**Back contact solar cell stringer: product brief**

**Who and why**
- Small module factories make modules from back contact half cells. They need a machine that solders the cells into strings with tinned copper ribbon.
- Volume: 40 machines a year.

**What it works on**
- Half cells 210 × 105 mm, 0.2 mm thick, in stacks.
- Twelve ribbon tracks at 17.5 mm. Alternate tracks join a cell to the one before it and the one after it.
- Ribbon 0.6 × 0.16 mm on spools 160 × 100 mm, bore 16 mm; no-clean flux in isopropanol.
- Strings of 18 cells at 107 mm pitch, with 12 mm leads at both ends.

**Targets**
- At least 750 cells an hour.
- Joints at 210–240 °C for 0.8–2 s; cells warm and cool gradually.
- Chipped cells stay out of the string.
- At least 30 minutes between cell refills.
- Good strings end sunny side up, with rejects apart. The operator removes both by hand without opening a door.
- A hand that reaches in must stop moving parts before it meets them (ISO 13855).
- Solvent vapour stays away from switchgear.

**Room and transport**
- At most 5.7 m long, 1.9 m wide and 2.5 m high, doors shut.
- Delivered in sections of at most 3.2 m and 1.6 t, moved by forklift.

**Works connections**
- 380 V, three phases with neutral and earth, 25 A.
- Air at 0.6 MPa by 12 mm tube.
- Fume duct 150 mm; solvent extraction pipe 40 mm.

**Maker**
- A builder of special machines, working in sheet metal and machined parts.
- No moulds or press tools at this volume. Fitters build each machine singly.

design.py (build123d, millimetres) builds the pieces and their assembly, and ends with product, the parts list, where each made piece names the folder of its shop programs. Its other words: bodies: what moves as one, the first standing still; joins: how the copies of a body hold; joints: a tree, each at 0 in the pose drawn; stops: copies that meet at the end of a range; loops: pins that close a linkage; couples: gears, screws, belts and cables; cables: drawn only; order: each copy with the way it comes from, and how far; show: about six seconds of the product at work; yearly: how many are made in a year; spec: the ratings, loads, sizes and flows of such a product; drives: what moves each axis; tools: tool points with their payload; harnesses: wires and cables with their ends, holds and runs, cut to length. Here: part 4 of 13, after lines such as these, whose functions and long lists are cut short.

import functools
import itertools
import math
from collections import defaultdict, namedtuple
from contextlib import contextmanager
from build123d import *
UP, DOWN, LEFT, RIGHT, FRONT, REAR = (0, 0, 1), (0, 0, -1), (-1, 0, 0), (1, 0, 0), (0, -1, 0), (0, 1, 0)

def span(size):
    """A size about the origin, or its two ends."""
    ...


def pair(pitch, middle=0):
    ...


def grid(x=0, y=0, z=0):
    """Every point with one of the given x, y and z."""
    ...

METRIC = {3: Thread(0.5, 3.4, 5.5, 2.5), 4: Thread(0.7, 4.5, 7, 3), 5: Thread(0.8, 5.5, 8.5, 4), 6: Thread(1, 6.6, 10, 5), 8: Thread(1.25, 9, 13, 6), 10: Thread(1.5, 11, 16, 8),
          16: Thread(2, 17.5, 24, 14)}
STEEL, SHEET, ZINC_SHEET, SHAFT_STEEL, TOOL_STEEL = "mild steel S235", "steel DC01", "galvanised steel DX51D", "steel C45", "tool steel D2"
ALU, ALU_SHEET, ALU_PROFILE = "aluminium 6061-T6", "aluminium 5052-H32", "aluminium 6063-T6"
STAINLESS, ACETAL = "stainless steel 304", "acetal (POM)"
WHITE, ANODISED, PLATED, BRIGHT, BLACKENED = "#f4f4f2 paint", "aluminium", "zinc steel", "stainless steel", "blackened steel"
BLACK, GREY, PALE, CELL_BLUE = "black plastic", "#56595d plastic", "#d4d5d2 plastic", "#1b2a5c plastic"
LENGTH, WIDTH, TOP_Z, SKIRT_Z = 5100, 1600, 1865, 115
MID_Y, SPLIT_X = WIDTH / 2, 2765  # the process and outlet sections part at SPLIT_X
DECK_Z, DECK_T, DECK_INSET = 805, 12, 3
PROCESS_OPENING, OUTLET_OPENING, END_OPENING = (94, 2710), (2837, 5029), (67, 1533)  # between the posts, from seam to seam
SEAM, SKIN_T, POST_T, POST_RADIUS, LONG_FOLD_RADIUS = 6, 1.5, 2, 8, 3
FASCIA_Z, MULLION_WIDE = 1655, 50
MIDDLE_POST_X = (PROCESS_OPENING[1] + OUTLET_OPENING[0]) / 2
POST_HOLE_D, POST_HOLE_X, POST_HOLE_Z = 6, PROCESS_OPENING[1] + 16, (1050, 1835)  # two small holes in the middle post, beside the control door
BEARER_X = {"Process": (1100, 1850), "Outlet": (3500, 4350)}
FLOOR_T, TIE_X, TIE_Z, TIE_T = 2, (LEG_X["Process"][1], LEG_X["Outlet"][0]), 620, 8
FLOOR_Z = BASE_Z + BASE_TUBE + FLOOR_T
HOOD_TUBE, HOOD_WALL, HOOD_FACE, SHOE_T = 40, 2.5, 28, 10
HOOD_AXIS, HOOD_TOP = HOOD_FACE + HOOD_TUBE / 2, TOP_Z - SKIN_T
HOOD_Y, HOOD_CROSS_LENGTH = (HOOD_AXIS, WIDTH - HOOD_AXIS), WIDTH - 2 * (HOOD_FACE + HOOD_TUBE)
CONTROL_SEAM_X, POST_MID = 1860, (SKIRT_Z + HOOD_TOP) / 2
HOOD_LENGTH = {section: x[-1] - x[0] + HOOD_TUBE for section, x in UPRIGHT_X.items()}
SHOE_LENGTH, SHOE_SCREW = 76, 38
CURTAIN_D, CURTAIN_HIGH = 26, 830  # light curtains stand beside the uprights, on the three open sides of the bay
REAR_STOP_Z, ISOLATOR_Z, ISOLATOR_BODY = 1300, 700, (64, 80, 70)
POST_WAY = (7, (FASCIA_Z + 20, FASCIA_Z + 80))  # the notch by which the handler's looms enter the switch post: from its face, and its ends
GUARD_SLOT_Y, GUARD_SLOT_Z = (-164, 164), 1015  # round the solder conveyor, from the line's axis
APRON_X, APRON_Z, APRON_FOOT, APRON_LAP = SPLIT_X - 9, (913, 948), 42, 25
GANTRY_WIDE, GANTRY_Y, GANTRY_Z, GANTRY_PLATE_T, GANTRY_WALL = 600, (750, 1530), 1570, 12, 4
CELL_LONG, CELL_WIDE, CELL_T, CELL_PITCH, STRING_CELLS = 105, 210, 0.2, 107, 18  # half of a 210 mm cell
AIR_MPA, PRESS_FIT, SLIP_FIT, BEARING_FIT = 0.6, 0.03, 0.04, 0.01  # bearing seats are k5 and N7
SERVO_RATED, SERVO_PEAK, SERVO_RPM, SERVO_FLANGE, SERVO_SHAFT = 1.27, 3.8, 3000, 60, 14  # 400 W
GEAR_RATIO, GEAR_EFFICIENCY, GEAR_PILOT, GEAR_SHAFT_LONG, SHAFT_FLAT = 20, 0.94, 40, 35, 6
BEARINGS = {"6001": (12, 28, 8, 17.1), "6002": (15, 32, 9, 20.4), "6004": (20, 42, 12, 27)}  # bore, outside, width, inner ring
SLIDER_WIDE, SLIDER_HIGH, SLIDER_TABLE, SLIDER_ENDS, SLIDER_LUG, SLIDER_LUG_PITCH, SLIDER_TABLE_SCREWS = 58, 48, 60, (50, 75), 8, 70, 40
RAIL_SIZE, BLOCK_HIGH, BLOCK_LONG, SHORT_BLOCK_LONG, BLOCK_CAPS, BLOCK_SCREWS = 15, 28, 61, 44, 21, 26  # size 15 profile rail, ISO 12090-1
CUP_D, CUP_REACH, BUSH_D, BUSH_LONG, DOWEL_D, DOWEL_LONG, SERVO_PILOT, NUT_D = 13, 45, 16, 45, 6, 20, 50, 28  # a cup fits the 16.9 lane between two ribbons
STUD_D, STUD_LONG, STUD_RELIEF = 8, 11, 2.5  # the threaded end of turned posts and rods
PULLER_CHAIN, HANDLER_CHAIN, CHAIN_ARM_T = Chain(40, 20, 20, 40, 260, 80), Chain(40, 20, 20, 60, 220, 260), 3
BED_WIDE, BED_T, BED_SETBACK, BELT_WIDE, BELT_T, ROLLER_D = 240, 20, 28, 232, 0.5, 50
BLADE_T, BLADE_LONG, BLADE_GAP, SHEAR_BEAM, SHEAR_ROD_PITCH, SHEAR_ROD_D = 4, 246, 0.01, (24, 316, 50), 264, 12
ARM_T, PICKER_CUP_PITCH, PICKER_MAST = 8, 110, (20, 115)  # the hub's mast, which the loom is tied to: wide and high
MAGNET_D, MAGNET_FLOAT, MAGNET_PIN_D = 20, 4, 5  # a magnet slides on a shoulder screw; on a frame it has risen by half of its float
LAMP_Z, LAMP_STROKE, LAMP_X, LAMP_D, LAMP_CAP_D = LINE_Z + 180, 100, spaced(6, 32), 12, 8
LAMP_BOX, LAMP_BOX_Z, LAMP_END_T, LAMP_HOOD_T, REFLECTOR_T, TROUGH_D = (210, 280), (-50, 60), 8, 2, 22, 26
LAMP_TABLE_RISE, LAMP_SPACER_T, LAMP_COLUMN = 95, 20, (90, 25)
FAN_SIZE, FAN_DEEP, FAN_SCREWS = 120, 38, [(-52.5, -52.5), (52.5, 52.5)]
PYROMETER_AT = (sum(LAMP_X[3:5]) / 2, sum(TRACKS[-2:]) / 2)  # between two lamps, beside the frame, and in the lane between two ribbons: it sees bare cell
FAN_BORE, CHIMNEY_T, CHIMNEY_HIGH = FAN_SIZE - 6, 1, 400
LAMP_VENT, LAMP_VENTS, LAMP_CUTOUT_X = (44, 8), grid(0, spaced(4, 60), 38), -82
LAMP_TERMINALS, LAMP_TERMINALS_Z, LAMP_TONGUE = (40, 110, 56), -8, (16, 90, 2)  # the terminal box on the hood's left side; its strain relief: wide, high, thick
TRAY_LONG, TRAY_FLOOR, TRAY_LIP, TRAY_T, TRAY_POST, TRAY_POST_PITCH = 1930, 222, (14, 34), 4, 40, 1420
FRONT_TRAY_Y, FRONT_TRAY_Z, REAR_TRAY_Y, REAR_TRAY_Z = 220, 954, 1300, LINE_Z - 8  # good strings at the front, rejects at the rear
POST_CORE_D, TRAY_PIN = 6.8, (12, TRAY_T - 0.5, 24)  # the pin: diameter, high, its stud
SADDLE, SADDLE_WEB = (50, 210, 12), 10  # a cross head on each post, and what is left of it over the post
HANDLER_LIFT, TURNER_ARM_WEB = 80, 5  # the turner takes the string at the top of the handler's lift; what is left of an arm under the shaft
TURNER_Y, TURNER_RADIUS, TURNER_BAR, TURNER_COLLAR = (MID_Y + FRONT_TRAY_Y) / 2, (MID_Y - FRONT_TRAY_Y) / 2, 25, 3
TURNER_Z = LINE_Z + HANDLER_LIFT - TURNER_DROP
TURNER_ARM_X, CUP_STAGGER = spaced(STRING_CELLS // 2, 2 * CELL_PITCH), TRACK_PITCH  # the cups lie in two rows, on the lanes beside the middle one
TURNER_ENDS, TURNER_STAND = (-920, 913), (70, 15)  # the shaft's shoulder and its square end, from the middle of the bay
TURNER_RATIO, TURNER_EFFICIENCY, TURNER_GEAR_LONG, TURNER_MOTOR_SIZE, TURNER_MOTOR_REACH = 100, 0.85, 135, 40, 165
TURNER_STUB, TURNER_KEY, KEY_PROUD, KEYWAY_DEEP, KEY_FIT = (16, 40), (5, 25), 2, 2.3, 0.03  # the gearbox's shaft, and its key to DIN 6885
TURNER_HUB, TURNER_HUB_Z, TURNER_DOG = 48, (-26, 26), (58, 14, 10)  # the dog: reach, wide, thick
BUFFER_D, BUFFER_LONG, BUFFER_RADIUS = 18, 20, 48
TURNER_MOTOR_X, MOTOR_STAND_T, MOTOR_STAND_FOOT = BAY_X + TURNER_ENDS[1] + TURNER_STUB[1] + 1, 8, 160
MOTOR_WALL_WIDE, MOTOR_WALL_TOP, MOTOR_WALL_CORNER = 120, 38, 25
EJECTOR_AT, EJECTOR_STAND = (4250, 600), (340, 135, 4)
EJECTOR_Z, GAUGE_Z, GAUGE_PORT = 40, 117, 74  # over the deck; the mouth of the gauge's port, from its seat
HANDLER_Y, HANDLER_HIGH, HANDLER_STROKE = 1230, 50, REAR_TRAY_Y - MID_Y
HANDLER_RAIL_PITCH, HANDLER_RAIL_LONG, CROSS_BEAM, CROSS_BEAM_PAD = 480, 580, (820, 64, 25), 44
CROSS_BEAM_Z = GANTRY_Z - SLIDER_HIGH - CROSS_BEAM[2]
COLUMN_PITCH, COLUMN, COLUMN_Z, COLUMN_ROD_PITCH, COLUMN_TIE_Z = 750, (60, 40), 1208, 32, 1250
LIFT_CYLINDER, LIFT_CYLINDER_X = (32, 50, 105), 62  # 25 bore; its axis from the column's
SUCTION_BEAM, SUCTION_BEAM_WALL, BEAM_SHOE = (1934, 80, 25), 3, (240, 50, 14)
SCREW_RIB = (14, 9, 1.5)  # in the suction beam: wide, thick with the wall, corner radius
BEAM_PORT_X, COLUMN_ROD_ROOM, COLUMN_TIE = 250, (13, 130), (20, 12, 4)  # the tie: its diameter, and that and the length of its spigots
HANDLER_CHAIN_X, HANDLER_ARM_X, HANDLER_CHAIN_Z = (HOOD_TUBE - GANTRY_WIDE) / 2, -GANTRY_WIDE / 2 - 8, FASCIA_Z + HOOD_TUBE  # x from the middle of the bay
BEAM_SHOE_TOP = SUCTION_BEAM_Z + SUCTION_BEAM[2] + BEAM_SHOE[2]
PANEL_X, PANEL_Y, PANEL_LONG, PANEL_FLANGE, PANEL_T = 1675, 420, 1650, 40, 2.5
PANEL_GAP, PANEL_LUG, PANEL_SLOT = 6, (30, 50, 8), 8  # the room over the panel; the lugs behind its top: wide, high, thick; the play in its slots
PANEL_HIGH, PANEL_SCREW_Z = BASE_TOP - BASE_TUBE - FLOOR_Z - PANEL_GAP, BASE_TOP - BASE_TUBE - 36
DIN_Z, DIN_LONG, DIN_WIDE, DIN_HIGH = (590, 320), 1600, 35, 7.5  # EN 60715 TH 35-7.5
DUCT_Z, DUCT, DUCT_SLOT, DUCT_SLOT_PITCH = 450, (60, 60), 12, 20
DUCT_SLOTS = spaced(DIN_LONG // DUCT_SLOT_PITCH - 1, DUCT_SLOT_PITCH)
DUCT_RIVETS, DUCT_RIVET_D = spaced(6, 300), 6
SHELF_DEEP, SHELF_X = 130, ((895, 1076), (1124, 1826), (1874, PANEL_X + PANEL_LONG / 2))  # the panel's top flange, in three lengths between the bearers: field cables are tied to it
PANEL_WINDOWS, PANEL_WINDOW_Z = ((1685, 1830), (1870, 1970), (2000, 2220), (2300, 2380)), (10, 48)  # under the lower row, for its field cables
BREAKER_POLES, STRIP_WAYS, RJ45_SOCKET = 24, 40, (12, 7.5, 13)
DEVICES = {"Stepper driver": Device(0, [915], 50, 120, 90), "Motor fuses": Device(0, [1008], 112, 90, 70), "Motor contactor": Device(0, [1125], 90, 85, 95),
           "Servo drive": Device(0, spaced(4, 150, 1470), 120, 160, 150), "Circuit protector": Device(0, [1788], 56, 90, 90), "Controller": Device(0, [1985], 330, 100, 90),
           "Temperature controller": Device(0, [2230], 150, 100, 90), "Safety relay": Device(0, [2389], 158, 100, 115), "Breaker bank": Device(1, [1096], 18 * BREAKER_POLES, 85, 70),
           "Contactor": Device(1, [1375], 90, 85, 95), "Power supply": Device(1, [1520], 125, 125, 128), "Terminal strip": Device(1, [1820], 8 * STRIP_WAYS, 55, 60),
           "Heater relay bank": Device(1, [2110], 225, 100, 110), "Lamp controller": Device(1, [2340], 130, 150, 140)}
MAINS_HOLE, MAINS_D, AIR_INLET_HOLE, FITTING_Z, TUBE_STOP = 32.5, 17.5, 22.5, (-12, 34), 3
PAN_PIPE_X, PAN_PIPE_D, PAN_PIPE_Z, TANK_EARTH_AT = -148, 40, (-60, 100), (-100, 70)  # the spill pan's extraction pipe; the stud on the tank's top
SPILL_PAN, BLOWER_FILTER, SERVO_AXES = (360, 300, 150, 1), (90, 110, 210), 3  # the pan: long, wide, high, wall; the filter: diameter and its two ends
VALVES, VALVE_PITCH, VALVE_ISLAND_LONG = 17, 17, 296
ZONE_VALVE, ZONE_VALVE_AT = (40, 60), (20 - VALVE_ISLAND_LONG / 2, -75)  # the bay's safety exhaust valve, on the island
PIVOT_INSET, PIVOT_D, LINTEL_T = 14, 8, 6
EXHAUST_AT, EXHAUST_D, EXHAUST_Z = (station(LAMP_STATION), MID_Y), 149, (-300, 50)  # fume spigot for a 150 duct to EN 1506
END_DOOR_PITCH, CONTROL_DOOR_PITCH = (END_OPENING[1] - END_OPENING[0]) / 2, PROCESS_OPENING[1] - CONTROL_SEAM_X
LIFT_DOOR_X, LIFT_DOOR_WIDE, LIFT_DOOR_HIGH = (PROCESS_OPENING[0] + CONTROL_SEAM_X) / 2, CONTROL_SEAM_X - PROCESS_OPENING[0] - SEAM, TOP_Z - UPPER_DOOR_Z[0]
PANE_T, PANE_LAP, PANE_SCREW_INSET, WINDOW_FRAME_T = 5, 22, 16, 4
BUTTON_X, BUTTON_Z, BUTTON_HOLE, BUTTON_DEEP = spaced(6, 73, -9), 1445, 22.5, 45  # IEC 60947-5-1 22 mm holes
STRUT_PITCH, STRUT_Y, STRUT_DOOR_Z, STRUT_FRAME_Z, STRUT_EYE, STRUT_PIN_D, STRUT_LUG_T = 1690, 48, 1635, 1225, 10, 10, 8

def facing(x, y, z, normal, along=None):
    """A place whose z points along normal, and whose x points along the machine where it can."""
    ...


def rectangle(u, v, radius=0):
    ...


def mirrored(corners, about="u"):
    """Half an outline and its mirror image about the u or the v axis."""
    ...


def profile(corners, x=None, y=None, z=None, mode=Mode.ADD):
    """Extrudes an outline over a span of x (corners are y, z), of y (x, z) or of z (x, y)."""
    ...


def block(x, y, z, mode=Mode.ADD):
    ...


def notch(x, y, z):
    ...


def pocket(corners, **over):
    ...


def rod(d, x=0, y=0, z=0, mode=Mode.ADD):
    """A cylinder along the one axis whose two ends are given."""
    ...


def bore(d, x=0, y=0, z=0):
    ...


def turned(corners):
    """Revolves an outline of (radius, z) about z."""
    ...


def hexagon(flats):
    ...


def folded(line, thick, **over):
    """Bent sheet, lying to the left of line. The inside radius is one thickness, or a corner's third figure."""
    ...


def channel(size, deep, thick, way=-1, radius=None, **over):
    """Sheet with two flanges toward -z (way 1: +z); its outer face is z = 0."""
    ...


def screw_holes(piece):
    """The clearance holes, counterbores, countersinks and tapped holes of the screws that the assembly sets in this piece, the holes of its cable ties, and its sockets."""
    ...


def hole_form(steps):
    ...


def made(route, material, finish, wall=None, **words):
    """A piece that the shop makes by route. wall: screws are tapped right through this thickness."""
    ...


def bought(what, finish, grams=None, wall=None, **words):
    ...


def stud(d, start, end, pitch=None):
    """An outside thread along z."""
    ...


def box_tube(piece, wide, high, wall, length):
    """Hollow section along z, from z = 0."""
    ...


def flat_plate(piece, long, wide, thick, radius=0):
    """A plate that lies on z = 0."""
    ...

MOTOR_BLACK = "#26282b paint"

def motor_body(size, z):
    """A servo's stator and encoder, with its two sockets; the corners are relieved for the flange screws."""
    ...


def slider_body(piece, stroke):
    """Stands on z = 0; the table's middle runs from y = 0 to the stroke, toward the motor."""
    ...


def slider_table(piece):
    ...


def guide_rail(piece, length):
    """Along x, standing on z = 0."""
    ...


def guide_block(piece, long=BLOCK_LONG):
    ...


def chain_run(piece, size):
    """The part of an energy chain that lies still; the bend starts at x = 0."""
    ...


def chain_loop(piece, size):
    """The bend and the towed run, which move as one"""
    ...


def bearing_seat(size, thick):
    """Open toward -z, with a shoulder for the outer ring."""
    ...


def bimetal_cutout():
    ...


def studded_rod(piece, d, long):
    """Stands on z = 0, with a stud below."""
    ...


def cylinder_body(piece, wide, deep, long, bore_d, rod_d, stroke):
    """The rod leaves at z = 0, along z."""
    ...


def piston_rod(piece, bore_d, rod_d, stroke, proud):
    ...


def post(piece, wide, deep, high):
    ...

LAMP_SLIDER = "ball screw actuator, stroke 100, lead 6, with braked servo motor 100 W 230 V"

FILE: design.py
@bought("stainless shoulder screw 5 x 12, thread M4", BRIGHT, 4, material=STAINLESS, threads=stud(4, 0, -6))
def make_shoulder_screw():
    long = ARM_T + MAGNET_FLOAT
    with BuildPart() as p:
        rod(4, z=(-6, 0))
        rod(MAGNET_PIN_D - SLIP_FIT / 2, z=(0, long))
        rod(9, z=(long, long + 4))
        pocket(hexagon(3), z=(long + 1.5, long + 4))
    return p.part


# ---- Lamp head. Its pieces have z = 0 at the lamps' axes.
@made("saw, mill, anodise", ALU, ANODISED)
def make_lamp_column():
    return post("Lamp column", *LAMP_COLUMN, LAMP_Z + LAMP_TABLE_RISE + SLIDER_ENDS[0] - DECK_Z)


@bought(LAMP_SLIDER, ANODISED, 1900)
def make_lamp_slider():
    return slider_body("Lamp slider", LAMP_STROKE)


@bought(LAMP_SLIDER, BRIGHT, 300, 8)
def make_lamp_slider_table():
    return slider_table("Lamp slider table")


@made("mill", "G10 laminate", "#b9b089 plastic")
def make_lamp_spacer():
    return flat_plate("Lamp spacer", SLIDER_WIDE, SLIDER_TABLE, LAMP_SPACER_T, 3)

def lamp_end(piece, corners):
    with BuildPart() as p:
        profile(mirrored([(LAMP_BOX[0] / 2, LAMP_BOX_Z[0]), (LAMP_BOX[0] / 2, LAMP_BOX_Z[1], 3), *corners], "v"), y=LAMP_END_T)
        with Locations(*grid(LAMP_X)):
            bore(LAMP_CAP_D + 0.5, 0, span(LAMP_END_T))
        screw_holes(piece)
    return p.part


@made("router, drill, anodise", ALU, ANODISED)
def make_lamp_carrier():
    return lamp_end("Lamp carrier", [(60, LAMP_BOX_Z[1], 10), (SLIDER_WIDE / 2, LAMP_TABLE_RISE + SLIDER_TABLE / 2, 3)])


@made("router, drill, anodise", ALU, ANODISED)
def make_lamp_end_plate():
    return lamp_end("Lamp end plate", [])


@made("mill, polish, gold", ALU, "gold")
def make_reflector():
    with BuildPart() as p:
        block(LAMP_BOX[0] - 14, LAMP_BOX[1], (0, REFLECTOR_T))
        with Locations(*grid(LAMP_X)):
            bore(TROUGH_D, 0, span(LAMP_BOX[1]))
        bore(5, *PYROMETER_AT, (0, REFLECTOR_T))  # the pyrometer's sight hole
        screw_holes("Reflector")
    return p.part


@bought("short wave infrared quartz lamp 230 V 1000 W, 280 long, with ceramic caps and leads", "#e9a25a plastic", 45, material="quartz glass")
def make_infrared_lamp():
    with BuildPart() as p:
        rod(LAMP_D, 0, span(LAMP_BOX[1] - 0.6))
        rod(LAMP_CAP_D, 0, span(LAMP_BOX[1] + 44))
    return p.part


@made("laser, brake, drill", STAINLESS, BRIGHT, LAMP_HOOD_T)
def make_lamp_hood():
    """The slots in its sides draw cool air over the reflector's back."""
    half, top = LAMP_BOX[0] / 2, LAMP_BOX_Z[1]
    with BuildPart() as p:
        folded([(-half, LAMP_BOX_Z[0]), (-half, top), (half, top), (half, LAMP_BOX_Z[0])], LAMP_HOOD_T, y=LAMP_BOX[1] + 2 * LAMP_END_T)
        notch(136, (-LAMP_BOX[1], 1 - LAMP_BOX[1] / 2), (top, top + LAMP_HOOD_T))
        bore(FAN_BORE, z=(top, top + LAMP_HOOD_T))
        with Locations(*LAMP_VENTS):
            pocket(rectangle(*LAMP_VENT, 3), x=LAMP_BOX[0] + 2 * LAMP_HOOD_T)
        screw_holes("Lamp hood")
    return p.part


@bought("stainless terminal box 110 x 56 x 40 with 20 ceramic terminals 400 V 16 A, metal glands and a strain relief tongue, 250 C", BRIGHT, 280, material=STAINLESS)
def make_lamp_terminal_box():
    """Its back is x = 0. The lamps' own leads end here, so that a lamp is changed without opening the moving loom."""
    (deep, long, high), (wide, rise, thick) = LAMP_TERMINALS, LAMP_TONGUE
    with BuildPart() as p:
        profile(rectangle(long, high, 4), x=(-deep, 0))
        profile(rectangle(long + 2, high + 2, 5), x=(-deep - 1, 5 - deep))  # lid
        block((-8 - thick, -8), wide, (0, high / 2 + rise))
        screw_holes("Lamp terminal box")
    return p.part


def axial_fan(piece):
    with BuildPart() as p:
        profile(rectangle(FAN_SIZE, FAN_SIZE, 6), z=(0, FAN_DEEP))
        bore(FAN_BORE, z=(0, FAN_DEEP))
        rod(50, z=(2, FAN_DEEP))
        with PolarLocations(40, 7):
            with Locations(Pos(0, 0, FAN_DEEP / 2) * Rot(40, 0, 0)):
                Box(36, 26, 2)
        screw_holes(piece)
    return p.part


@bought("axial fan 120 x 38 with finger guard, 24 V 7 W", BLACK, 250, material="PBT-GF30")
def make_cooling_fan():
    return axial_fan("Cooling fan")


@bought("all-metal axial fan 120 x 38 for air to 150 C, with stall signal, 230 V 20 W", "#2b2c2e paint", 620, material="aluminium A380")
def make_lamp_fan():
    return axial_fan("Lamp fan")


@bought("thermal cut-out 120 C, bimetal, reset by hand, M4 stud", PALE, 8, material=ALU, threads=stud(4, 0, -6))
def make_lamp_cutout():
    return bimetal_cutout()


@made("laser, weld", STAINLESS, BRIGHT)
def make_chimney_flange():
    with BuildPart() as p:
        profile(rectangle(FAN_SIZE + 10, FAN_SIZE + 10, 6), z=(0, LAMP_HOOD_T))
        bore(FAN_BORE, z=(0, LAMP_HOOD_T))
        screw_holes("Chimney flange")
    return p.part


@made("laser, roll, weld", STAINLESS, BRIGHT)
def make_chimney():
    """Leads the flux fumes and the lamps' hot air from the fan into the spigot in the roof."""
    with BuildPart() as p:
        rod(FAN_BORE + 2 * CHIMNEY_T, z=(0, CHIMNEY_HIGH))
        bore(FAN_BORE, z=(0, CHIMNEY_HIGH))
    return p.part


@bought("miniature pyrometer 50 to 400 C, spot 5 at 150, head for 180 C ambient, 24 V, M8 nose", BRIGHT, 40, material=STAINLESS, threads=stud(8, 0, -8))
def make_pyrometer():
    with BuildPart() as p:
        turned([(0, -8), (4, -8), (4, 0), (7, 0), (7, 30, 1), (0, 30)])
    return p.part


# ---- Trays and turning beam
TURNER_SERVO = "braked servo motor 100 W 230 V with right-angle planetary gearbox 60, 100:1, keyed shaft 16"


@made("laser, brake, anodise", ALU_SHEET, ANODISED)
def make_string_tray():
    """Lies on two saddles, located by their pins, and is lifted off with its stack."""
    half, (out, high) = TRAY_FLOOR / 2, TRAY_LIP
    with BuildPart() as p:
        folded([(-half - out, high), (-half, 0), (half, 0), (half + out, high)], TRAY_T, x=TRAY_LONG)
        with Locations(*grid(pair(TRAY_POST_PITCH))):
            bore(TRAY_PIN[0] + 1, z=(0, TRAY_T))
    return p.part


def slotted_post(piece, top):
    """40 x 40 profile with four 8 mm slots; its core bore is tapped M8 at both ends."""
    half, through = TRAY_POST / 2, (0, top - SADDLE_WEB - DECK_Z)
    with BuildPart() as p:
        profile(rectangle(TRAY_POST, TRAY_POST, 3), z=through)
        with PolarLocations(0, 4):
            pocket(mirrored([(half, 4), (half - 4, 4), (half - 4, 10), (half - 7, 10), (half - 12, 5)]), z=through)
        bore(POST_CORE_D, z=through)
        screw_holes(piece)
    return p.part


@made("saw, drill, anodise", ALU_PROFILE, ANODISED)
def make_front_tray_post():
    return slotted_post("Front tray post", FRONT_TRAY_Z)


@made("saw, drill, anodise", ALU_PROFILE, ANODISED)
def make_rear_tray_post():
    return slotted_post("Rear tray post", REAR_TRAY_Z)


@made("mill, anodise", ALU, ANODISED)
def make_tray_saddle():
    """Carries the tray over its whole floor. Its groove keys it on the post, and the tray pin screws it down."""
    wide, long, thick = SADDLE
    with BuildPart() as p:
        profile(rectangle(wide, long, 5), z=(-thick, 0))
        notch(wide, TRAY_POST + 0.3, (-thick, -SADDLE_WEB))
        screw_holes("Tray saddle")
    return p.part


@bought("locating pin 12 x 3.5 with lead-in, hexagon socket and M8 x 24 stud", BRIGHT, 12, material=STAINLESS, threads=stud(8, 0, -TRAY_PIN[2]))
def make_tray_pin():
    r, high = TRAY_PIN[0] / 2, TRAY_PIN[1]
    with BuildPart() as p:
        turned([(0, -TRAY_PIN[2]), (4, -TRAY_PIN[2]), (4, 0), (r, 0), (r, high - 1), (r - 1, high), (0, high)])
        pocket(hexagon(4), z=(0.5, high))
    return p.part


@made("saw, turn end, drill, anodise", ALU, ANODISED)
def make_turner_shaft():
    """Its journal runs in the stand's bearing, and its square end lies in the hub's fork."""
    (inside, _, wide, _), (left, right) = BEARINGS["6004"], TURNER_ENDS
    with BuildPart() as p:
        block((left + TURNER_COLLAR, right), TURNER_BAR, TURNER_BAR)
        rod(TURNER_BAR - 1, (left, left + TURNER_COLLAR))
        rod(inside + BEARING_FIT, (left - wide, left))
        screw_holes("Turner shaft")
    return p.part


def on_cup_line(x, aside=0):
    """A point on the line through a turner arm's two cups, or so far beside it."""
    return x, 2 * CUP_STAGGER * x / CELL_PITCH - TURNER_RADIUS + aside


@made("router, drill, anodise", ALU, ANODISED, ARM_T)
def make_turner_arm():
    """Its groove fits the square shaft; z = 0 is the face that carries the cups, one for each of two cells."""
    half, fork = CELL_PITCH / 2 + 9, TURNER_BAR / 2 + 6
    bar = [(9, 10, 8), (half, 10, 5), (half, -10, 5), (-half, -10, 5), (-half, 10, 5), (-9, 10, 8)]
    with BuildPart() as p:
        profile([(-14, -fork), (-14, fork), (14, fork), (14, -fork), *((*on_cup_line(x, aside), radius) for x, aside, radius in bar)], z=(0, ARM_T))
        notch(28, TURNER_BAR + 0.1, (TURNER_ARM_WEB, ARM_T))
        screw_holes("Turner arm")
    return p.part


@made("mill, anodise", ALU, ANODISED)
def make_turner_stand():
    """The shaft's axis is z, and the deck lies toward -y."""
    wide, thick = TURNER_STAND
    with BuildPart() as p:
        profile(mirrored([(wide / 2, DECK_Z - TURNER_Z), (wide / 2, wide / 2, 20)], "v"), z=(0, thick))
        bearing_seat("6004", thick)
        screw_holes("Turner stand")
    return p.part


@made("mill, broach, drill, black", SHAFT_STEEL, BLACKENED)
def make_turner_hub():
    """Keyed on the gearbox's shaft. Its fork takes the square shaft, which ends at z = 0, and its dog meets the two buffers."""
    (low, high), (reach, wide, thick), d = TURNER_HUB_Z, TURNER_DOG, TURNER_STUB[0]
    half = TURNER_HUB / 2
    with BuildPart() as p:
        profile(rectangle(TURNER_HUB, TURNER_HUB, 6), z=TURNER_HUB_Z)
        profile(mirrored([(half, half, 6), (-half, half, 6), (-half, wide / 2, 10.5), (-reach, wide / 2, 3)]), z=(high - thick, high))
        notch(TURNER_HUB, TURNER_BAR + SLIP_FIT, (low, 0))
        bore(d, z=(0, high))
        notch((0, d / 2 + KEYWAY_DEEP), TURNER_KEY[0], (0, high))
        screw_holes("Turner hub")
    return p.part


@bought(TURNER_SERVO, MOTOR_BLACK, 2700)
def make_turner_motor():
    """The motor lies across the shaft, toward -x, with its sockets toward -y."""
    half, bevel_z = SERVO_FLANGE / 2, SERVO_FLANGE / 2 - TURNER_GEAR_LONG
    with BuildPart() as motor:
        motor_body(TURNER_MOTOR_SIZE, (-TURNER_MOTOR_REACH, -half))
    with BuildPart() as p:
        rod(SERVO_FLANGE + 2, z=(bevel_z + half, 0))
        rod(GEAR_PILOT - SLIP_FIT, z=(0, 3))
        profile(rectangle((-half - 20, half + 2), SERVO_FLANGE + 4, 5), z=(bevel_z - half, bevel_z + half))
        add(facing(0, 0, bevel_z, RIGHT, UP) * motor.part)
        bore(TURNER_STUB[0] + 0.1, z=(-40, 3))
        screw_holes("Turner motor")
    return p.part


@bought(TURNER_SERVO, BRIGHT, 130, material=SHAFT_STEEL)
def make_turner_motor_shaft():
    (d, long), (wide, key_long) = TURNER_STUB, TURNER_KEY
    with BuildPart() as p:
        rod(d - SLIP_FIT / 2, z=(-40, long))
        block((-d / 2 - KEY_PROUD, 0), wide - KEY_FIT, (long - key_long, long))  # key
    return p.part


@bought("stop pin 18 x 20 with polyurethane sleeve, hexagon socket and M10 stud", "#c9782a plastic", 25, material=STEEL, threads=stud(10, 0, -MOTOR_STAND_T))
def make_turner_buffer():
    with BuildPart() as p:
        turned([(0, -MOTOR_STAND_T), (5, -MOTOR_STAND_T), (5, 0), (BUFFER_D / 2, 0), (BUFFER_D / 2, BUFFER_LONG, 1), (0, BUFFER_LONG)])
        pocket(hexagon(6), z=(BUFFER_LONG - 5, BUFFER_LONG))
    return p.part


@made("saw, weld, relieve, portal mill, powder", STEEL, WHITE, MOTOR_STAND_T)
def make_motor_stand_wall():
    """The gearbox's seat and pilot bore are cut after welding, square to the foot, and masked."""
    half, top, corner = MOTOR_WALL_WIDE / 2, MOTOR_WALL_TOP, MOTOR_WALL_CORNER
    with BuildPart() as p:
        profile(mirrored([(half, DECK_Z + MOTOR_STAND_T - TURNER_Z), (half, top - corner), (half - corner, top)], "v"), z=(0, MOTOR_STAND_T))
        bore(GEAR_PILOT, z=(0, MOTOR_STAND_T))
        screw_holes("Motor stand wall")
    return p.part


@made("saw, weld, relieve, portal mill, powder", STEEL, WHITE)
def make_motor_stand_foot():
    return flat_plate("Motor stand foot", (-MOTOR_STAND_T - 10, MOTOR_STAND_FOOT), MOTOR_WALL_WIDE, MOTOR_STAND_T)


@made("laser, weld, powder", STEEL, WHITE)
def make_motor_stand_rib():
    high = TURNER_Z - DECK_Z - MOTOR_STAND_T - 60
    with BuildPart() as p:
        profile([(0, 0), (MOTOR_STAND_FOOT - 10, 0), (MOTOR_STAND_FOOT - 10, 15), (15, high), (0, high)], y=MOTOR_STAND_T)
    return p.part


@made("laser, brake, drill, powder", STEEL, WHITE, EJECTOR_STAND[2])
def make_ejector_stand():
    half, high = EJECTOR_STAND[0] / 2, EJECTOR_STAND[1]
    with BuildPart() as p:
        folded([(-half, high), (-half, 0), (half, 0), (half, high)], EJECTOR_STAND[2], y=50)
        screw_holes("Ejector stand")
    return p.part


@bought("twin vacuum ejector with supply valve, blow-off valve and vacuum switch on each channel, holds without power, -85 kPa, 24 V 4 W", GREY, 420, material="PBT-GF30")
def make_string_ejector():
    with BuildPart() as p:
        profile([(0, 0), (90, 0), (90, 25), (50, 40), (50, 90), (0, 90)], y=40)
        screw_holes("String ejector")
    return p.part


@bought("vacuum gauge 45 with switch output, 24 V, M8 mounting stud, push-in port for 4 mm tube", BLACK, 70, material="ABS", threads=stud(8, 0, -8))
def make_vacuum_gauge():
    with BuildPart() as p:
        rod(8, z=(-8, 0))
        rod(14, z=(0, 22))
        rod(45, span(26), 0, 40)
        rod(10, z=(40, GAUGE_PORT))
        bore(4, z=(GAUGE_PORT - 12, GAUGE_PORT))
        screw_holes("Vacuum gauge")
    return p.part


# ---- Overhead string handler
HANDLER_SLIDER, HANDLER_RAIL = "ball screw actuator, stroke 500, lead 12, with servo motor 100 W 230 V", "profile rail 15 x 580 with short block"
HANDLER_ENERGY_CHAIN = "energy chain 40 x 20, radius 60, with end brackets"
HANDLER_AIR = "free mount air cylinder 25 x 80 with long rod, spring-applied rod lock and reed switches"


@made("router, drill, powder", ALU, "#8d9094 paint", GANTRY_PLATE_T)
def make_gantry_plate():
    return flat_plate("Gantry plate", GANTRY_WIDE, GANTRY_Y[1] - GANTRY_Y[0], GANTRY_PLATE_T, 5)


@bought(HANDLER_SLIDER, ANODISED, 3200)
def make_handler_slider():
    return slider_body("Handler slider", HANDLER_STROKE)


@bought(HANDLER_SLIDER, BRIGHT, 300, 8)
def make_handler_slider_table():
    return slider_table("Handler slider table")


@bought(HANDLER_RAIL, BRIGHT, 840)
def make_handler_rail():
    return guide_rail("Handler rail", HANDLER_RAIL_LONG)


@bought(HANDLER_RAIL, "#3a3d40 paint", 120)
def make_handler_block():
    return guide_block("Handler block", SHORT_BLOCK_LONG)


@bought(HANDLER_ENERGY_CHAIN, BLACK, 80, material="PA6-GF30")
def make_handler_chain():
    return chain_run("Handler chain", HANDLER_CHAIN)


@bought(HANDLER_ENERGY_CHAIN, BLACK, 160, material="PA6-GF30")
def make_handler_chain_loop():
    return chain_loop("Handler chain loop", HANDLER_CHAIN)


@made("laser, brake, drill, zinc", STEEL, PLATED, CHAIN_ARM_T)
def make_handler_chain_arm():
    """Rises from the cross beam beside the gantry, and reaches over the joist to tow the chain"""
    x, top = HANDLER_ARM_X, HANDLER_CHAIN_Z + 2 * HANDLER_CHAIN.radius - CROSS_BEAM_Z - CROSS_BEAM[2] - CHAIN_ARM_T
    with BuildPart() as p:
        folded([(x - 36, 0), (x, 0), (x, top), (HANDLER_CHAIN_X + HANDLER_CHAIN.wide / 2, top)], CHAIN_ARM_T, y=40)
        screw_holes("Handler chain arm")
    return p.part


@made("saw, portal mill, anodise", ALU, ANODISED)
def make_handler_cross_beam():
    long, wide, thick = CROSS_BEAM
    with BuildPart() as p:
        block(long, wide, (0, thick))
        with Locations(*grid(pair(HANDLER_RAIL_PITCH))):
            block(CROSS_BEAM_PAD, wide, (thick, GANTRY_Z - BLOCK_HIGH - CROSS_BEAM_Z))
        screw_holes("Handler cross beam")
    return p.part


@made("mill, powder", ALU, WHITE)
def make_handler_column():
    """Two guide rods run in its foot; the lift cylinder sits on the pad at its side."""
    with BuildPart() as p:
        block(*COLUMN, (0, CROSS_BEAM_Z - COLUMN_Z))
        block((0, LIFT_CYLINDER_X - LIFT_CYLINDER[0] / 2), LIFT_CYLINDER[1], (0, LIFT_CYLINDER[2]))
        with Locations(*grid(pair(COLUMN_ROD_PITCH))):
            bore(BUSH_D, z=(0, BUSH_LONG))
            bore(COLUMN_ROD_ROOM[0], z=(0, COLUMN_ROD_ROOM[1]))
        bore(COLUMN_TIE[1], (-COLUMN[0] / 2, COLUMN_TIE[2] + 0.5 - COLUMN[0] / 2), 0, COLUMN_TIE_Z - COLUMN_Z)
        screw_holes("Handler column")
    return p.part


@made("turn, polish", STAINLESS, BRIGHT)
def make_column_tie():
    """Its ends are spigots in the two columns."""
    with BuildPart() as p:
        rod(COLUMN_TIE[0], span(COLUMN_PITCH - COLUMN[0]))
        rod(COLUMN_TIE[1] - SLIP_FIT, span(COLUMN_PITCH - COLUMN[0] + 2 * COLUMN_TIE[2]))
        chamfer([p.edges().sort_by(Axis.X)[end] for end in (0, -1)], 0.5)
    return p.part


@bought(HANDLER_AIR, "#a9acb0 paint", 260)
def make_handler_cylinder():
    return cylinder_body("Handler cylinder", *LIFT_CYLINDER, 25, 10, HANDLER_LIFT)


@bought(HANDLER_AIR, "chrome", 110)
def make_handler_piston():
    return piston_rod("Handler piston", 25, 10, HANDLER_LIFT, COLUMN_Z - BEAM_SHOE_TOP - HANDLER_LIFT + HANDLER_HIGH)


@made("turn, grind", "hardened shaft steel", "chrome", threads=stud(STUD_D, -STUD_RELIEF, -STUD_LONG))
def make_handler_rod():
    return studded_rod("Handler rod", SHEAR_ROD_D - SLIP_FIT, 165)


@made("mill, anodise", ALU, ANODISED, BEAM_SHOE[2])
def make_beam_shoe():
    return flat_plate("Beam shoe", *BEAM_SHOE, 6)


@made("extrude, saw, drill, weld, anodise", ALU_PROFILE, ANODISED, SCREW_RIB[1])
def make_suction_beam():
    """Closed at both ends, it is the cups' vacuum manifold. Three ribs take the threads of shoes and cups."""
    (long, wide, high), (rib, thick, radius), wall = SUCTION_BEAM, SCREW_RIB, SUCTION_BEAM_WALL
    with BuildPart() as p:
        with BuildSketch():
            RectangleRounded(wide, high, wall + radius)
            RectangleRounded(wide - 2 * wall, high - 2 * wall, radius, mode=Mode.SUBTRACT)
            with Locations((0, (high - thick) / 2), *grid(pair(2 * CUP_STAGGER), (thick - high) / 2)):
                RectangleRounded(rib, thick, radius)
        extrude(amount=long)
        screw_holes("Suction beam")
    return p.part


@bought("push-in fitting M5 for 6 mm tube", BRIGHT, 8, material="brass", threads=stud(5, 0, -4))
def make_tube_fitting():
    with BuildPart() as p:
        turned([(1.5, -4), (2.5, -4), (2.5, 0), (5.5, 0), (5.5, 18, 1), (3, 18), (3, 4), (1.5, 4)])
    return p.part


@made("laser, weld, anodise", ALU_SHEET, ANODISED)
def make_suction_beam_cap():
    return flat_plate("Suction beam cap", *SUCTION_BEAM[1:], SUCTION_BEAM_WALL, 1.5 * SUCTION_BEAM_WALL)


# ---- Electrics, air, suction and flux
@made("laser, brake, drill", ZINC_SHEET, PLATED, PANEL_T)
def make_mounting_panel():
    """Stands on its lower flange, clear of the rails above. Slots at its top take up the weldment's scatter.
    Field cables come over its top flange to the upper row, and through its windows to the lower one."""
    edges = [-PANEL_LONG / 2 - 10, *(x - PANEL_X for shelf in SHELF_X for x in shelf)]
    with BuildPart() as p:
        folded([(SHELF_DEEP, PANEL_HIGH), (0, PANEL_HIGH), (0, 0), (PANEL_FLANGE, 0)], PANEL_T, x=PANEL_LONG)
        for gap in zip(edges[::2], edges[1::2]):
            pocket(rectangle(gap, (PANEL_HIGH - 12, PANEL_HIGH + 10), 3), y=(0, SHELF_DEEP))
        for start, end in PANEL_WINDOWS:
            pocket(rectangle((start - PANEL_X, end - PANEL_X), PANEL_WINDOW_Z, 10), y=(0, PANEL_T))
        with Locations(*grid(DUCT_RIVETS, 0, DUCT_Z - FLOOR_Z)):
            bore(DUCT_RIVET_D + 0.5, 0, (0, PANEL_T))
        with BuildSketch(Plane.XZ):
            with Locations(*grid([x - PANEL_X for x in BEARER_X["Process"]], PANEL_SCREW_Z - FLOOR_Z)):
                SlotCenterToCenter(PANEL_SLOT, METRIC[6].clear, rotation=90)
        extrude(amount=-PANEL_T, mode=Mode.SUBTRACT)
        screw_holes("Mounting panel")
    return p.part


@bought("top hat rail EN 60715 TH 35-7.5, 1600 long", PLATED, 560, material=STEEL)
def make_hat_rail():
    half = DIN_WIDE / 2
    with BuildPart() as p:
        profile(mirrored([(13.5, 0), (13.5, DIN_HIGH - 1), (half, DIN_HIGH - 1), (half, DIN_HIGH), (12.5, DIN_HIGH), (12.5, 1)], "v"), x=DIN_LONG)
        screw_holes("Hat rail")
    return p.part


@bought("slotted wiring duct 60 x 60, 1600 long, with six push rivets", "#8e9296 plastic", 650, material="PVC")
def make_wiring_duct():
    (wide, high), r = DUCT, DUCT_RIVET_D / 2
    with BuildPart() as p:
        block(DIN_LONG, wide, (0, high))
        notch(DIN_LONG, wide - 4, (2, high))
        with Locations(*grid(0, pair(wide))):
            notch(DIN_LONG, 1.6, (high - 7, high - 3))  # grooves for the cover
        with Locations(*grid(DUCT_SLOTS)):
            notch(DUCT_SLOT, wide, (14, high))
        with Locations(*grid(DUCT_RIVETS)):
            add(hole_form(((r, 0), (r, -PANEL_T), (r + 0.8, -PANEL_T), (r - 1, -8), (0, -8))))
    return p.part


@bought("cover for wiring duct 60, 1600 long", "#8e9296 plastic", 260, material="PVC")
def make_duct_cover():
    half = DUCT[0] / 2
    with BuildPart() as p:
        profile(mirrored([(half + 0.1, 0), (half + 0.1, -3), (half - 0.6, -3), (half + 0.4, -6), (half + 1.5, -6), (half + 1.5, 1.5, 1)], "v"), x=DIN_LONG)
    return p.part


def earth_post(engaged):
    with BuildPart() as p:
        rod(6, z=(-engaged, 18))
        for z in (0, 9):
            profile(hexagon(10), z=(z, z + 5))
        rod(12, z=(5, 9))
    return p.part


@bought("earth stud M6 with two nuts and contact washers", "brass", 14, material="brass", threads=stud(6, 0, -6))
def make_earth_stud():
    return earth_post(6)


@bought("earth weld stud M6 with contact washers and terminal", BRIGHT, 12, material=STAINLESS)
def make_door_earth_stud():
    return earth_post(0)


@bought("earth weld stud M6 with contact washers and terminal for 6 mm2", BRIGHT, 14, material=STAINLESS)
def make_post_earth_stud():
    return earth_post(0)


def rail_device(piece, modules=1, knob=0, sockets=0):
    """A housing with terminal steps above and below, whose foot snaps over the rail. Each module has a knob, or so many sockets."""
    size, half = DEVICES[piece], DIN_WIDE / 2
    foot = [(half + 0.1, DIN_HIGH), (half + 0.1, DIN_HIGH - 1), (half - 0.6, DIN_HIGH - 1), (half + 0.5, 4)]
    with BuildPart() as p:
        profile(mirrored([*foot, (size.high / 2, 4), (size.high / 2, size.deep - 18), (size.high / 2 - 16, size.deep - 18), (size.high / 2 - 16, size.deep)], "v"), x=size.wide)
        if modules > 1:
            with GridLocations(size.wide / modules, 0, modules - 1, 1):
                notch(1, size.high, (size.deep - 20, size.deep))
        if knob:
            with GridLocations(size.wide / modules, 0, modules, 1):
                block(10, knob, (size.deep, size.deep + 10))
        if sockets:
            with GridLocations(size.wide / modules, 24, modules, sockets):
                notch(*RJ45_SOCKET[:2], (size.deep - RJ45_SOCKET[2], size.deep))
        screw_holes(piece)
    return p.part


@bought("two-axis stepper driver 24 V 3 A", BLACK, 350)
def make_stepper_driver():
    return rail_device("Stepper driver", 2)


@bought("three-axis servo drive 230 V 3 x 400 W with safe stop 1, safe torque off and safe brake control, one cable a motor", GREY, 2300)
def make_servo_drive():
    return rail_device("Servo drive", SERVO_AXES, sockets=4)


@bought("motion controller with 80 inputs, two of them Ex ia, 64 outputs and four network ports, 24 V 30 W", GREY, 1500)
def make_controller():
    return rail_device("Controller", 6, sockets=2)


@bought("temperature controller, 12 channels, 24 V 8 W", BLACK, 600)
def make_temperature_controller():
    return rail_device("Temperature controller", 3, sockets=1)


@bought("circuit breakers 400 V, 24 modules on two busbars, with residual current trip and feed terminals", PALE, 2600)
def make_breaker_bank():
    return rail_device("Breaker bank", BREAKER_POLES, 10)


@bought("safety contactor combination 400 V 32 A, two in series with link bars and mirror contacts, coils 24 V", GREY, 860)
def make_contactor():
    return rail_device("Contactor", 2)


@bought("modular safety relay, fourteen two-channel inputs, two zones, 24 V", "#d8b400 plastic", 900)
def make_safety_relay():
    return rail_device("Safety relay", 7)


@bought("power supply 230 V to 24 V 40 A", ANODISED, 1900)
def make_power_supply():
    return rail_device("Power supply")


@bought("electronic circuit protector 24 V, eight outputs, each set from 1 to 10 A, with 0 V terminals", GREY, 200)
def make_circuit_protector():
    return rail_device("Circuit protector", 4, 8)


@bought("safety contactor combination 24 V DC 32 A, two in series with mirror contacts, coils 24 V", GREY, 850)
def make_motor_contactor():
    return rail_device("Motor contactor", 2)


@bought("sixteen three-level fuse terminals 24 V, fuses 5 x 20 from 1 to 6.3 A", "#8e9296 plastic", 420)
def make_motor_fuses():
    return rail_device("Motor fuses", 16)


@bought("terminal strip, 40 ways for 6 mm2 with bridged neutral and earth terminals, 500 V 41 A", "#8e9296 plastic", 700)
def make_terminal_strip():
    return rail_device("Terminal strip", STRIP_WAYS)


@bought("nine solid state relays 230 V 10 A, with heat sinks, feed bars, and neutral and earth terminals", BLACK, 1900)
def make_heater_relay_bank():
    return rail_device("Heater relay bank", 9)


@bought("three-phase thyristor power controller 400 V 16 A, with neutral and earth terminals", GREY, 2200)
def make_lamp_controller():
    return rail_device("Lamp controller", 3)


def instrument_case(piece, wide, deep, high):
    with BuildPart() as p:
        profile(rectangle(wide, (10, high), 4), y=deep)
        with GridLocations(wide - 50, deep - 50, 2, 2):
            rod(24, z=(0, 10))
        with GridLocations(14, 0, 10, 1):
            notch(6, (deep / 2 - 3, deep / 2), (30, high - 20))
        screw_holes(piece)
    return p.part


@bought("robot controller 230 V 1.1 kW", PALE, 7500)
def make_robot_controller():
    return instrument_case("Robot controller", 380, 350, 180)


@bought("vision computer 24 V 60 W", GREY, 3000)
def make_vision_computer():
    return instrument_case("Vision computer", 240, 180, 90)


@bought("side channel blower 400 V 400 W, 80 m3/h, -12 kPa, with inlet filter and relief valve", "#9a9da1 paint", 11500)
def make_suction_blower():
    filter_d, *filter_y = BLOWER_FILTER
    with BuildPart() as p:
        block(200, 160, (0, 4))
        block(70, 140, (4, 80))
        with Locations(facing(0, 0, 135, REAR)):
            rod(245, z=(-125, -55))
            rod(112, z=(-55, 125))
            rod(128, z=(85, 125))  # fan cowl
            with PolarLocations(57, 20):
                block(12, 3, (-45, 85))
        block(70, (-20, 50), (185, 225))  # terminal box
        with Locations(*grid(pair(90))):
            rod(62, 0, (-60, filter_y[0]), 36)  # silencers
        rod(filter_d, -45, tuple(filter_y), 48)
        screw_holes("Suction blower")
    return p.part


@bought("closed stainless flux tank 8 L with dry-break couplings, earth stud, Ex pump 24 V 10 W and level switch", BRIGHT, 3600, material=STAINLESS)
def make_flux_tank():
    """It is filled away from the machine, and changed as a whole."""
    with BuildPart() as p:
        profile(rectangle(240, 190, 25), z=(0, 220))
        pocket(rectangle(238, 188, 24), z=(1, 219))
        rod(70, -55, 0, (220, 245))  # filler cap
        rod(56, 60, 0, (220, 290))  # pump
        rod(18, 85, 60, (220, 240))  # return
        bore(8, 85, 60, (219, 240))
        rod(10, *TANK_EARTH_AT, (220, 235))
        screw_holes("Flux tank")
    return p.part


@bought("deep-drawn stainless spill pan 360 x 300 x 150 with standpipe 40, 10 L", BRIGHT, 2500, material=STAINLESS)
def make_spill_pan():
    """Isopropanol vapour sinks in the pan. The works' solvent extraction draws it off by the standpipe, under the floor and away from the switchgear."""
    long, wide, high, wall = SPILL_PAN
    with BuildPart() as p:
        profile(rectangle(long, wide, 25), z=(0, high))
        pocket(rectangle(long - 2 * wall, wide - 2 * wall, 25 - wall), z=(wall, high))
        rod(PAN_PIPE_D, PAN_PIPE_X, 0, PAN_PIPE_Z)
        bore(PAN_PIPE_D - 2 * wall, PAN_PIPE_X, 0, PAN_PIPE_Z)
    return p.part


@bought("air set G1/2: dump valve 24 V, filter 5 um, regulator and pressure switch", "#b9bcc0 paint", 1100)
def make_air_set():
    with BuildPart() as p:
        block(200, 40, (0, 4))
        block(160, 56, (4, 70))
        rod(48, 0, (-130, 0), 38)  # bowl
        rod(44, 0, (0, 80), 38)  # knob
        block((46, 78), (28, 70), (20, 56))  # coil
        rod(42, z=(70, 88))  # gauge
        screw_holes("Air set")
    return p.part


@bought("valve island, fifteen 5/2 valves, two vacuum ejectors, and a second pressure zone behind a monitored safety exhaust valve, 24 V 20 W", "#b9bcc0 paint", 2480)
def make_valve_island():
    with BuildPart() as p:
        block(VALVE_ISLAND_LONG + 36, 40, (0, 6))
        block(VALVE_ISLAND_LONG, 90, (0, 28))
        with GridLocations(VALVE_PITCH, 0, VALVES, 1):
            block(15, 84, (28, 62))
        with Locations(ZONE_VALVE_AT):  # feeds and exhausts the last three stations
            block(*ZONE_VALVE, (0, 62))
        screw_holes("Valve island")
    return p.part

def floor_fitting(hole, flats):
    r = hole / 2
    profile(hexagon(flats), z=(0, 10))
    turned([(0, FITTING_Z[1]), (r, FITTING_Z[1], 4), (r - 0.1, 0), (r - 0.1, -FLOOR_T), (r + 0.6, -FLOOR_T), (r - 1, FITTING_Z[0]), (0, FITTING_Z[0])])


@bought("snap-in cable gland M32, for 5 x 6 mm2", BLACK, 22, material="PA6")
def make_mains_gland():
    with BuildPart() as p:
        floor_fitting(MAINS_HOLE, 38)
        bore(MAINS_D, z=FITTING_Z)
    return p.part


@bought("snap-in bulkhead elbow for 12 mm air tube", PALE, 20, material="PBT-GF30")
def make_air_inlet():
    """Its branch lies under the floor, where the shop's air line is pushed in."""
    branch = 20
    with BuildPart() as p:
        floor_fitting(AIR_INLET_HOLE, 27)
        rod(18, (0, 35), 0, branch)
        bore(12, z=(FITTING_Z[0], FITTING_Z[0] + TUBE_STOP))
        bore(7.5, z=(FITTING_Z[0], branch + 7))
        bore(9, (0, 35), 0, branch)
        bore(12, (13, 35), 0, branch)
    return p.part


# ---- Hood frames, posts and roofs
def hood_tube(piece, length):
    return box_tube(piece, HOOD_TUBE, HOOD_TUBE, HOOD_WALL, length)


@made("saw, drill, weld, powder", STEEL, WHITE, HOOD_WALL)
def make_upright():
    return hood_tube("Upright", HOOD_TOP - HOOD_TUBE - DECK_Z - SHOE_T)


@made("laser, weld, powder", STEEL, WHITE)
def make_upright_shoe():
    return flat_plate("Upright shoe", HOOD_TUBE, (-HOOD_TUBE / 2, SHOE_LENGTH - HOOD_TUBE / 2), SHOE_T, 3)


@made("laser, drill, weld, powder", STEEL, WHITE, SHOE_T)
def make_curtain_shoe():
    """Longer, for a light curtain between the upright and the screw."""
    return flat_plate("Curtain shoe", HOOD_TUBE, (-HOOD_TUBE / 2, SHOE_LENGTH + CURTAIN_D - HOOD_TUBE / 2), SHOE_T, 3)


@made("saw, drill, weld, powder", STEEL, WHITE, HOOD_WALL)
def make_process_roof_rail():
    return hood_tube("Process roof rail", HOOD_LENGTH["Process"])


@made("saw, drill, weld, powder", STEEL, WHITE, HOOD_WALL)
def make_outlet_roof_rail():
    return hood_tube("Outlet roof rail", HOOD_LENGTH["Outlet"])


@made("saw, drill, weld, powder", STEEL, WHITE, HOOD_WALL)
def make_ceiling_rail():
    return hood_tube("Ceiling rail", HOOD_LENGTH["Outlet"] - 2 * HOOD_TUBE)


@made("saw, weld, powder", STEEL, WHITE)
def make_hood_cross_rail():
    return hood_tube("Hood cross rail", HOOD_CROSS_LENGTH)


@made("saw, drill, weld, powder", STEEL, WHITE, HOOD_WALL)
def make_camera_rail():
    return hood_tube("Camera rail", HOOD_CROSS_LENGTH)


@made("saw, drill, weld, powder", STEEL, WHITE, HOOD_WALL)
def make_chain_joist():
    """The handler's energy chain lies on it."""
    return hood_tube("Chain joist", HOOD_CROSS_LENGTH)


def mitred_tube(piece, length):
    """One side of the gantry frame, whose inside is toward +x."""
    half = HOOD_TUBE / 2
    with BuildPart() as p:
        add(box_tube(piece, HOOD_TUBE, HOOD_TUBE, GANTRY_WALL, length))
        profile([(-half - 1, -1), (half + 1, HOOD_TUBE + 1), (half + 1, length - HOOD_TUBE - 1), (-half - 1, length + 1)], y=2 * HOOD_TUBE, mode=Mode.INTERSECT)
    return p.part


@made("saw, drill, weld, powder", STEEL, WHITE, GANTRY_WALL)
def make_gantry_rail():
    return mitred_tube("Gantry rail", GANTRY_Y[1] - GANTRY_Y[0])


@made("saw, weld, powder", STEEL, WHITE)
def make_gantry_cross_rail():
    return mitred_tube("Gantry cross rail", GANTRY_WIDE)


@made("saw, weld, powder", STEEL, WHITE)
def make_gantry_hanger():
    return hood_tube("Gantry hanger", FASCIA_Z - GANTRY_Z - GANTRY_PLATE_T - HOOD_TUBE)


def lintel(piece, long):
    """Closes the gap over the upper doors, and takes their pivots."""
    return flat_plate(piece, long - SEAM, HOOD_FACE - DECK_INSET, LINTEL_T)


@made("saw, drill, weld, powder", STEEL, WHITE, LINTEL_T)
def make_side_lintel():
    return lintel("Side lintel", CONTROL_DOOR_PITCH)


@made("saw, drill, weld, powder", STEEL, WHITE, LINTEL_T)
def make_end_lintel():
    return lintel("End lintel", 2 * END_DOOR_PITCH)


def strut_boss(piece, length):
    with BuildPart() as p:
        rod(25, z=(-length, 0))
        screw_holes(piece)
    return p.part


@made("turn, weld, powder", STEEL, WHITE)
def make_long_strut_boss():
    return strut_boss("Long strut boss", LIFT_DOOR_X - (STRUT_PITCH + STRUT_EYE + 0.4) / 2 - HOOD_FACE - HOOD_TUBE)


@made("turn, weld, powder", STEEL, WHITE, 13)
def make_short_strut_boss():
    return strut_boss("Short strut boss", CONTROL_SEAM_X - HOOD_TUBE / 2 - LIFT_DOOR_X - (STRUT_PITCH + STRUT_EYE + 0.4) / 2)


def corner_post(wide):
    deep = END_OPENING[0] - SEAM / 2
    with BuildPart() as p:
        folded([(HOOD_FACE, deep), (0, deep), (0, 0, POST_RADIUS), (wide, 0), (wide, HOOD_FACE)], POST_T, z=HOOD_TOP - SKIRT_Z)
    return p.part


@made("laser, brake, weld, powder", SHEET, WHITE)
def make_left_post():
    return corner_post(PROCESS_OPENING[0] - SEAM / 2)


@made("laser, brake, weld, powder", SHEET, WHITE)
def make_right_post():
    return corner_post(LENGTH - OUTLET_OPENING[1] - SEAM / 2)


def joint_cover(thick, radius):
    """Covers the joint of the two sections, and is the duct for the hoods' leads and tubes."""
    half = (OUTLET_OPENING[0] - PROCESS_OPENING[1] - SEAM) / 2
    folded([(-half, HOOD_FACE), (-half, 0, radius), (half, 0, radius), (half, HOOD_FACE)], thick, z=HOOD_TOP - SKIRT_Z)


@made("laser, brake, weld, powder", SHEET, WHITE)
def make_middle_post():
    with BuildPart() as p:
        joint_cover(POST_T, POST_T)
        with Locations(*grid(POST_HOLE_X - MIDDLE_POST_X, 0, [z - POST_MID for z in POST_HOLE_Z])):
            bore(POST_HOLE_D, 0, (0, POST_T))
    return p.part


@made("laser, brake, weld, powder", SHEET, WHITE)
def make_switch_post():
    """The middle post at the rear carries the isolator and a second stop button"""
    with BuildPart() as p:
        joint_cover(SKIN_T, LONG_FOLD_RADIUS)
        with Locations(*grid(0, 0, [z - POST_MID for z in (ISOLATOR_Z, REAR_STOP_Z)])):
            bore(BUTTON_HOLE, 0, (0, SKIN_T))
        pocket(rectangle((POST_WAY[0], 2 * HOOD_FACE), tuple(z - POST_MID for z in POST_WAY[1]), 5), x=(PROCESS_OPENING[1] - MIDDLE_POST_X, 0))
        screw_holes("Switch post")
    return p.part


def fascia(opening):
    """Its flanges reach on to the rounded corners of the rails."""
    corner = 1.5 * HOOD_WALL
    with BuildPart() as p:
        channel(HOOD_TOP - FASCIA_Z, HOOD_FACE + corner - math.sqrt(corner ** 2 - (corner - SKIN_T) ** 2), SKIN_T, radius=LONG_FOLD_RADIUS, x=opening[1] - opening[0] - SEAM)
    return p.part


@made("router", "PC", "clear")
def make_section_guard():
    """Closes the process section toward the open bay; the solder conveyor passes through it."""
    half, (front, rear), top, high = MID_Y - HOOD_FACE - 4, GUARD_SLOT_Y, GUARD_SLOT_Z - DECK_Z, HOOD_TOP - 5 - DECK_Z
    with BuildPart() as p:
        profile([(rear, top, 6), (rear, 12), (half, 12), (half, high), (-half, high), (-half, 12), (front, 12), (front, top, 6)], z=(0, PANE_T))
        screw_holes("Section guard")
    return p.part


@made("laser, brake, powder", SHEET, "#8d9094 paint")
def make_guard_apron():
    """Closes the section guard's slot under the conveyor, and steps down under the belt guard"""
    (front, rear), (low, high) = GUARD_SLOT_Y, (z - DECK_Z for z in APRON_Z)
    with BuildPart() as p:
        folded([(0, high), (0, 0), (APRON_FOOT, 0)], POST_T, y=(front - APRON_LAP, rear + APRON_LAP))
        notch((0, POST_T), (BELT_WIDE / 2, rear + APRON_LAP), (low, high))
        screw_holes("Guard apron")
    return p.part


@made("laser, roll, weld, powder", SHEET, WHITE)
def make_exhaust_spigot():
    """Takes a duct of 150, EN 1506. The lamp head's chimney rises and falls in it, and the gap between the two vents the hood."""
    with BuildPart() as p:
        rod(EXHAUST_D, z=EXHAUST_Z)
        bore(EXHAUST_D - 2 * SKIN_T, z=EXHAUST_Z)
    return p.part


@made("laser, brake, weld, powder", SHEET, WHITE)
def make_fascia():
    return fascia(OUTLET_OPENING)


@made("laser, brake, weld, powder", SHEET, WHITE)
def make_end_fascia():
    return fascia(END_OPENING)
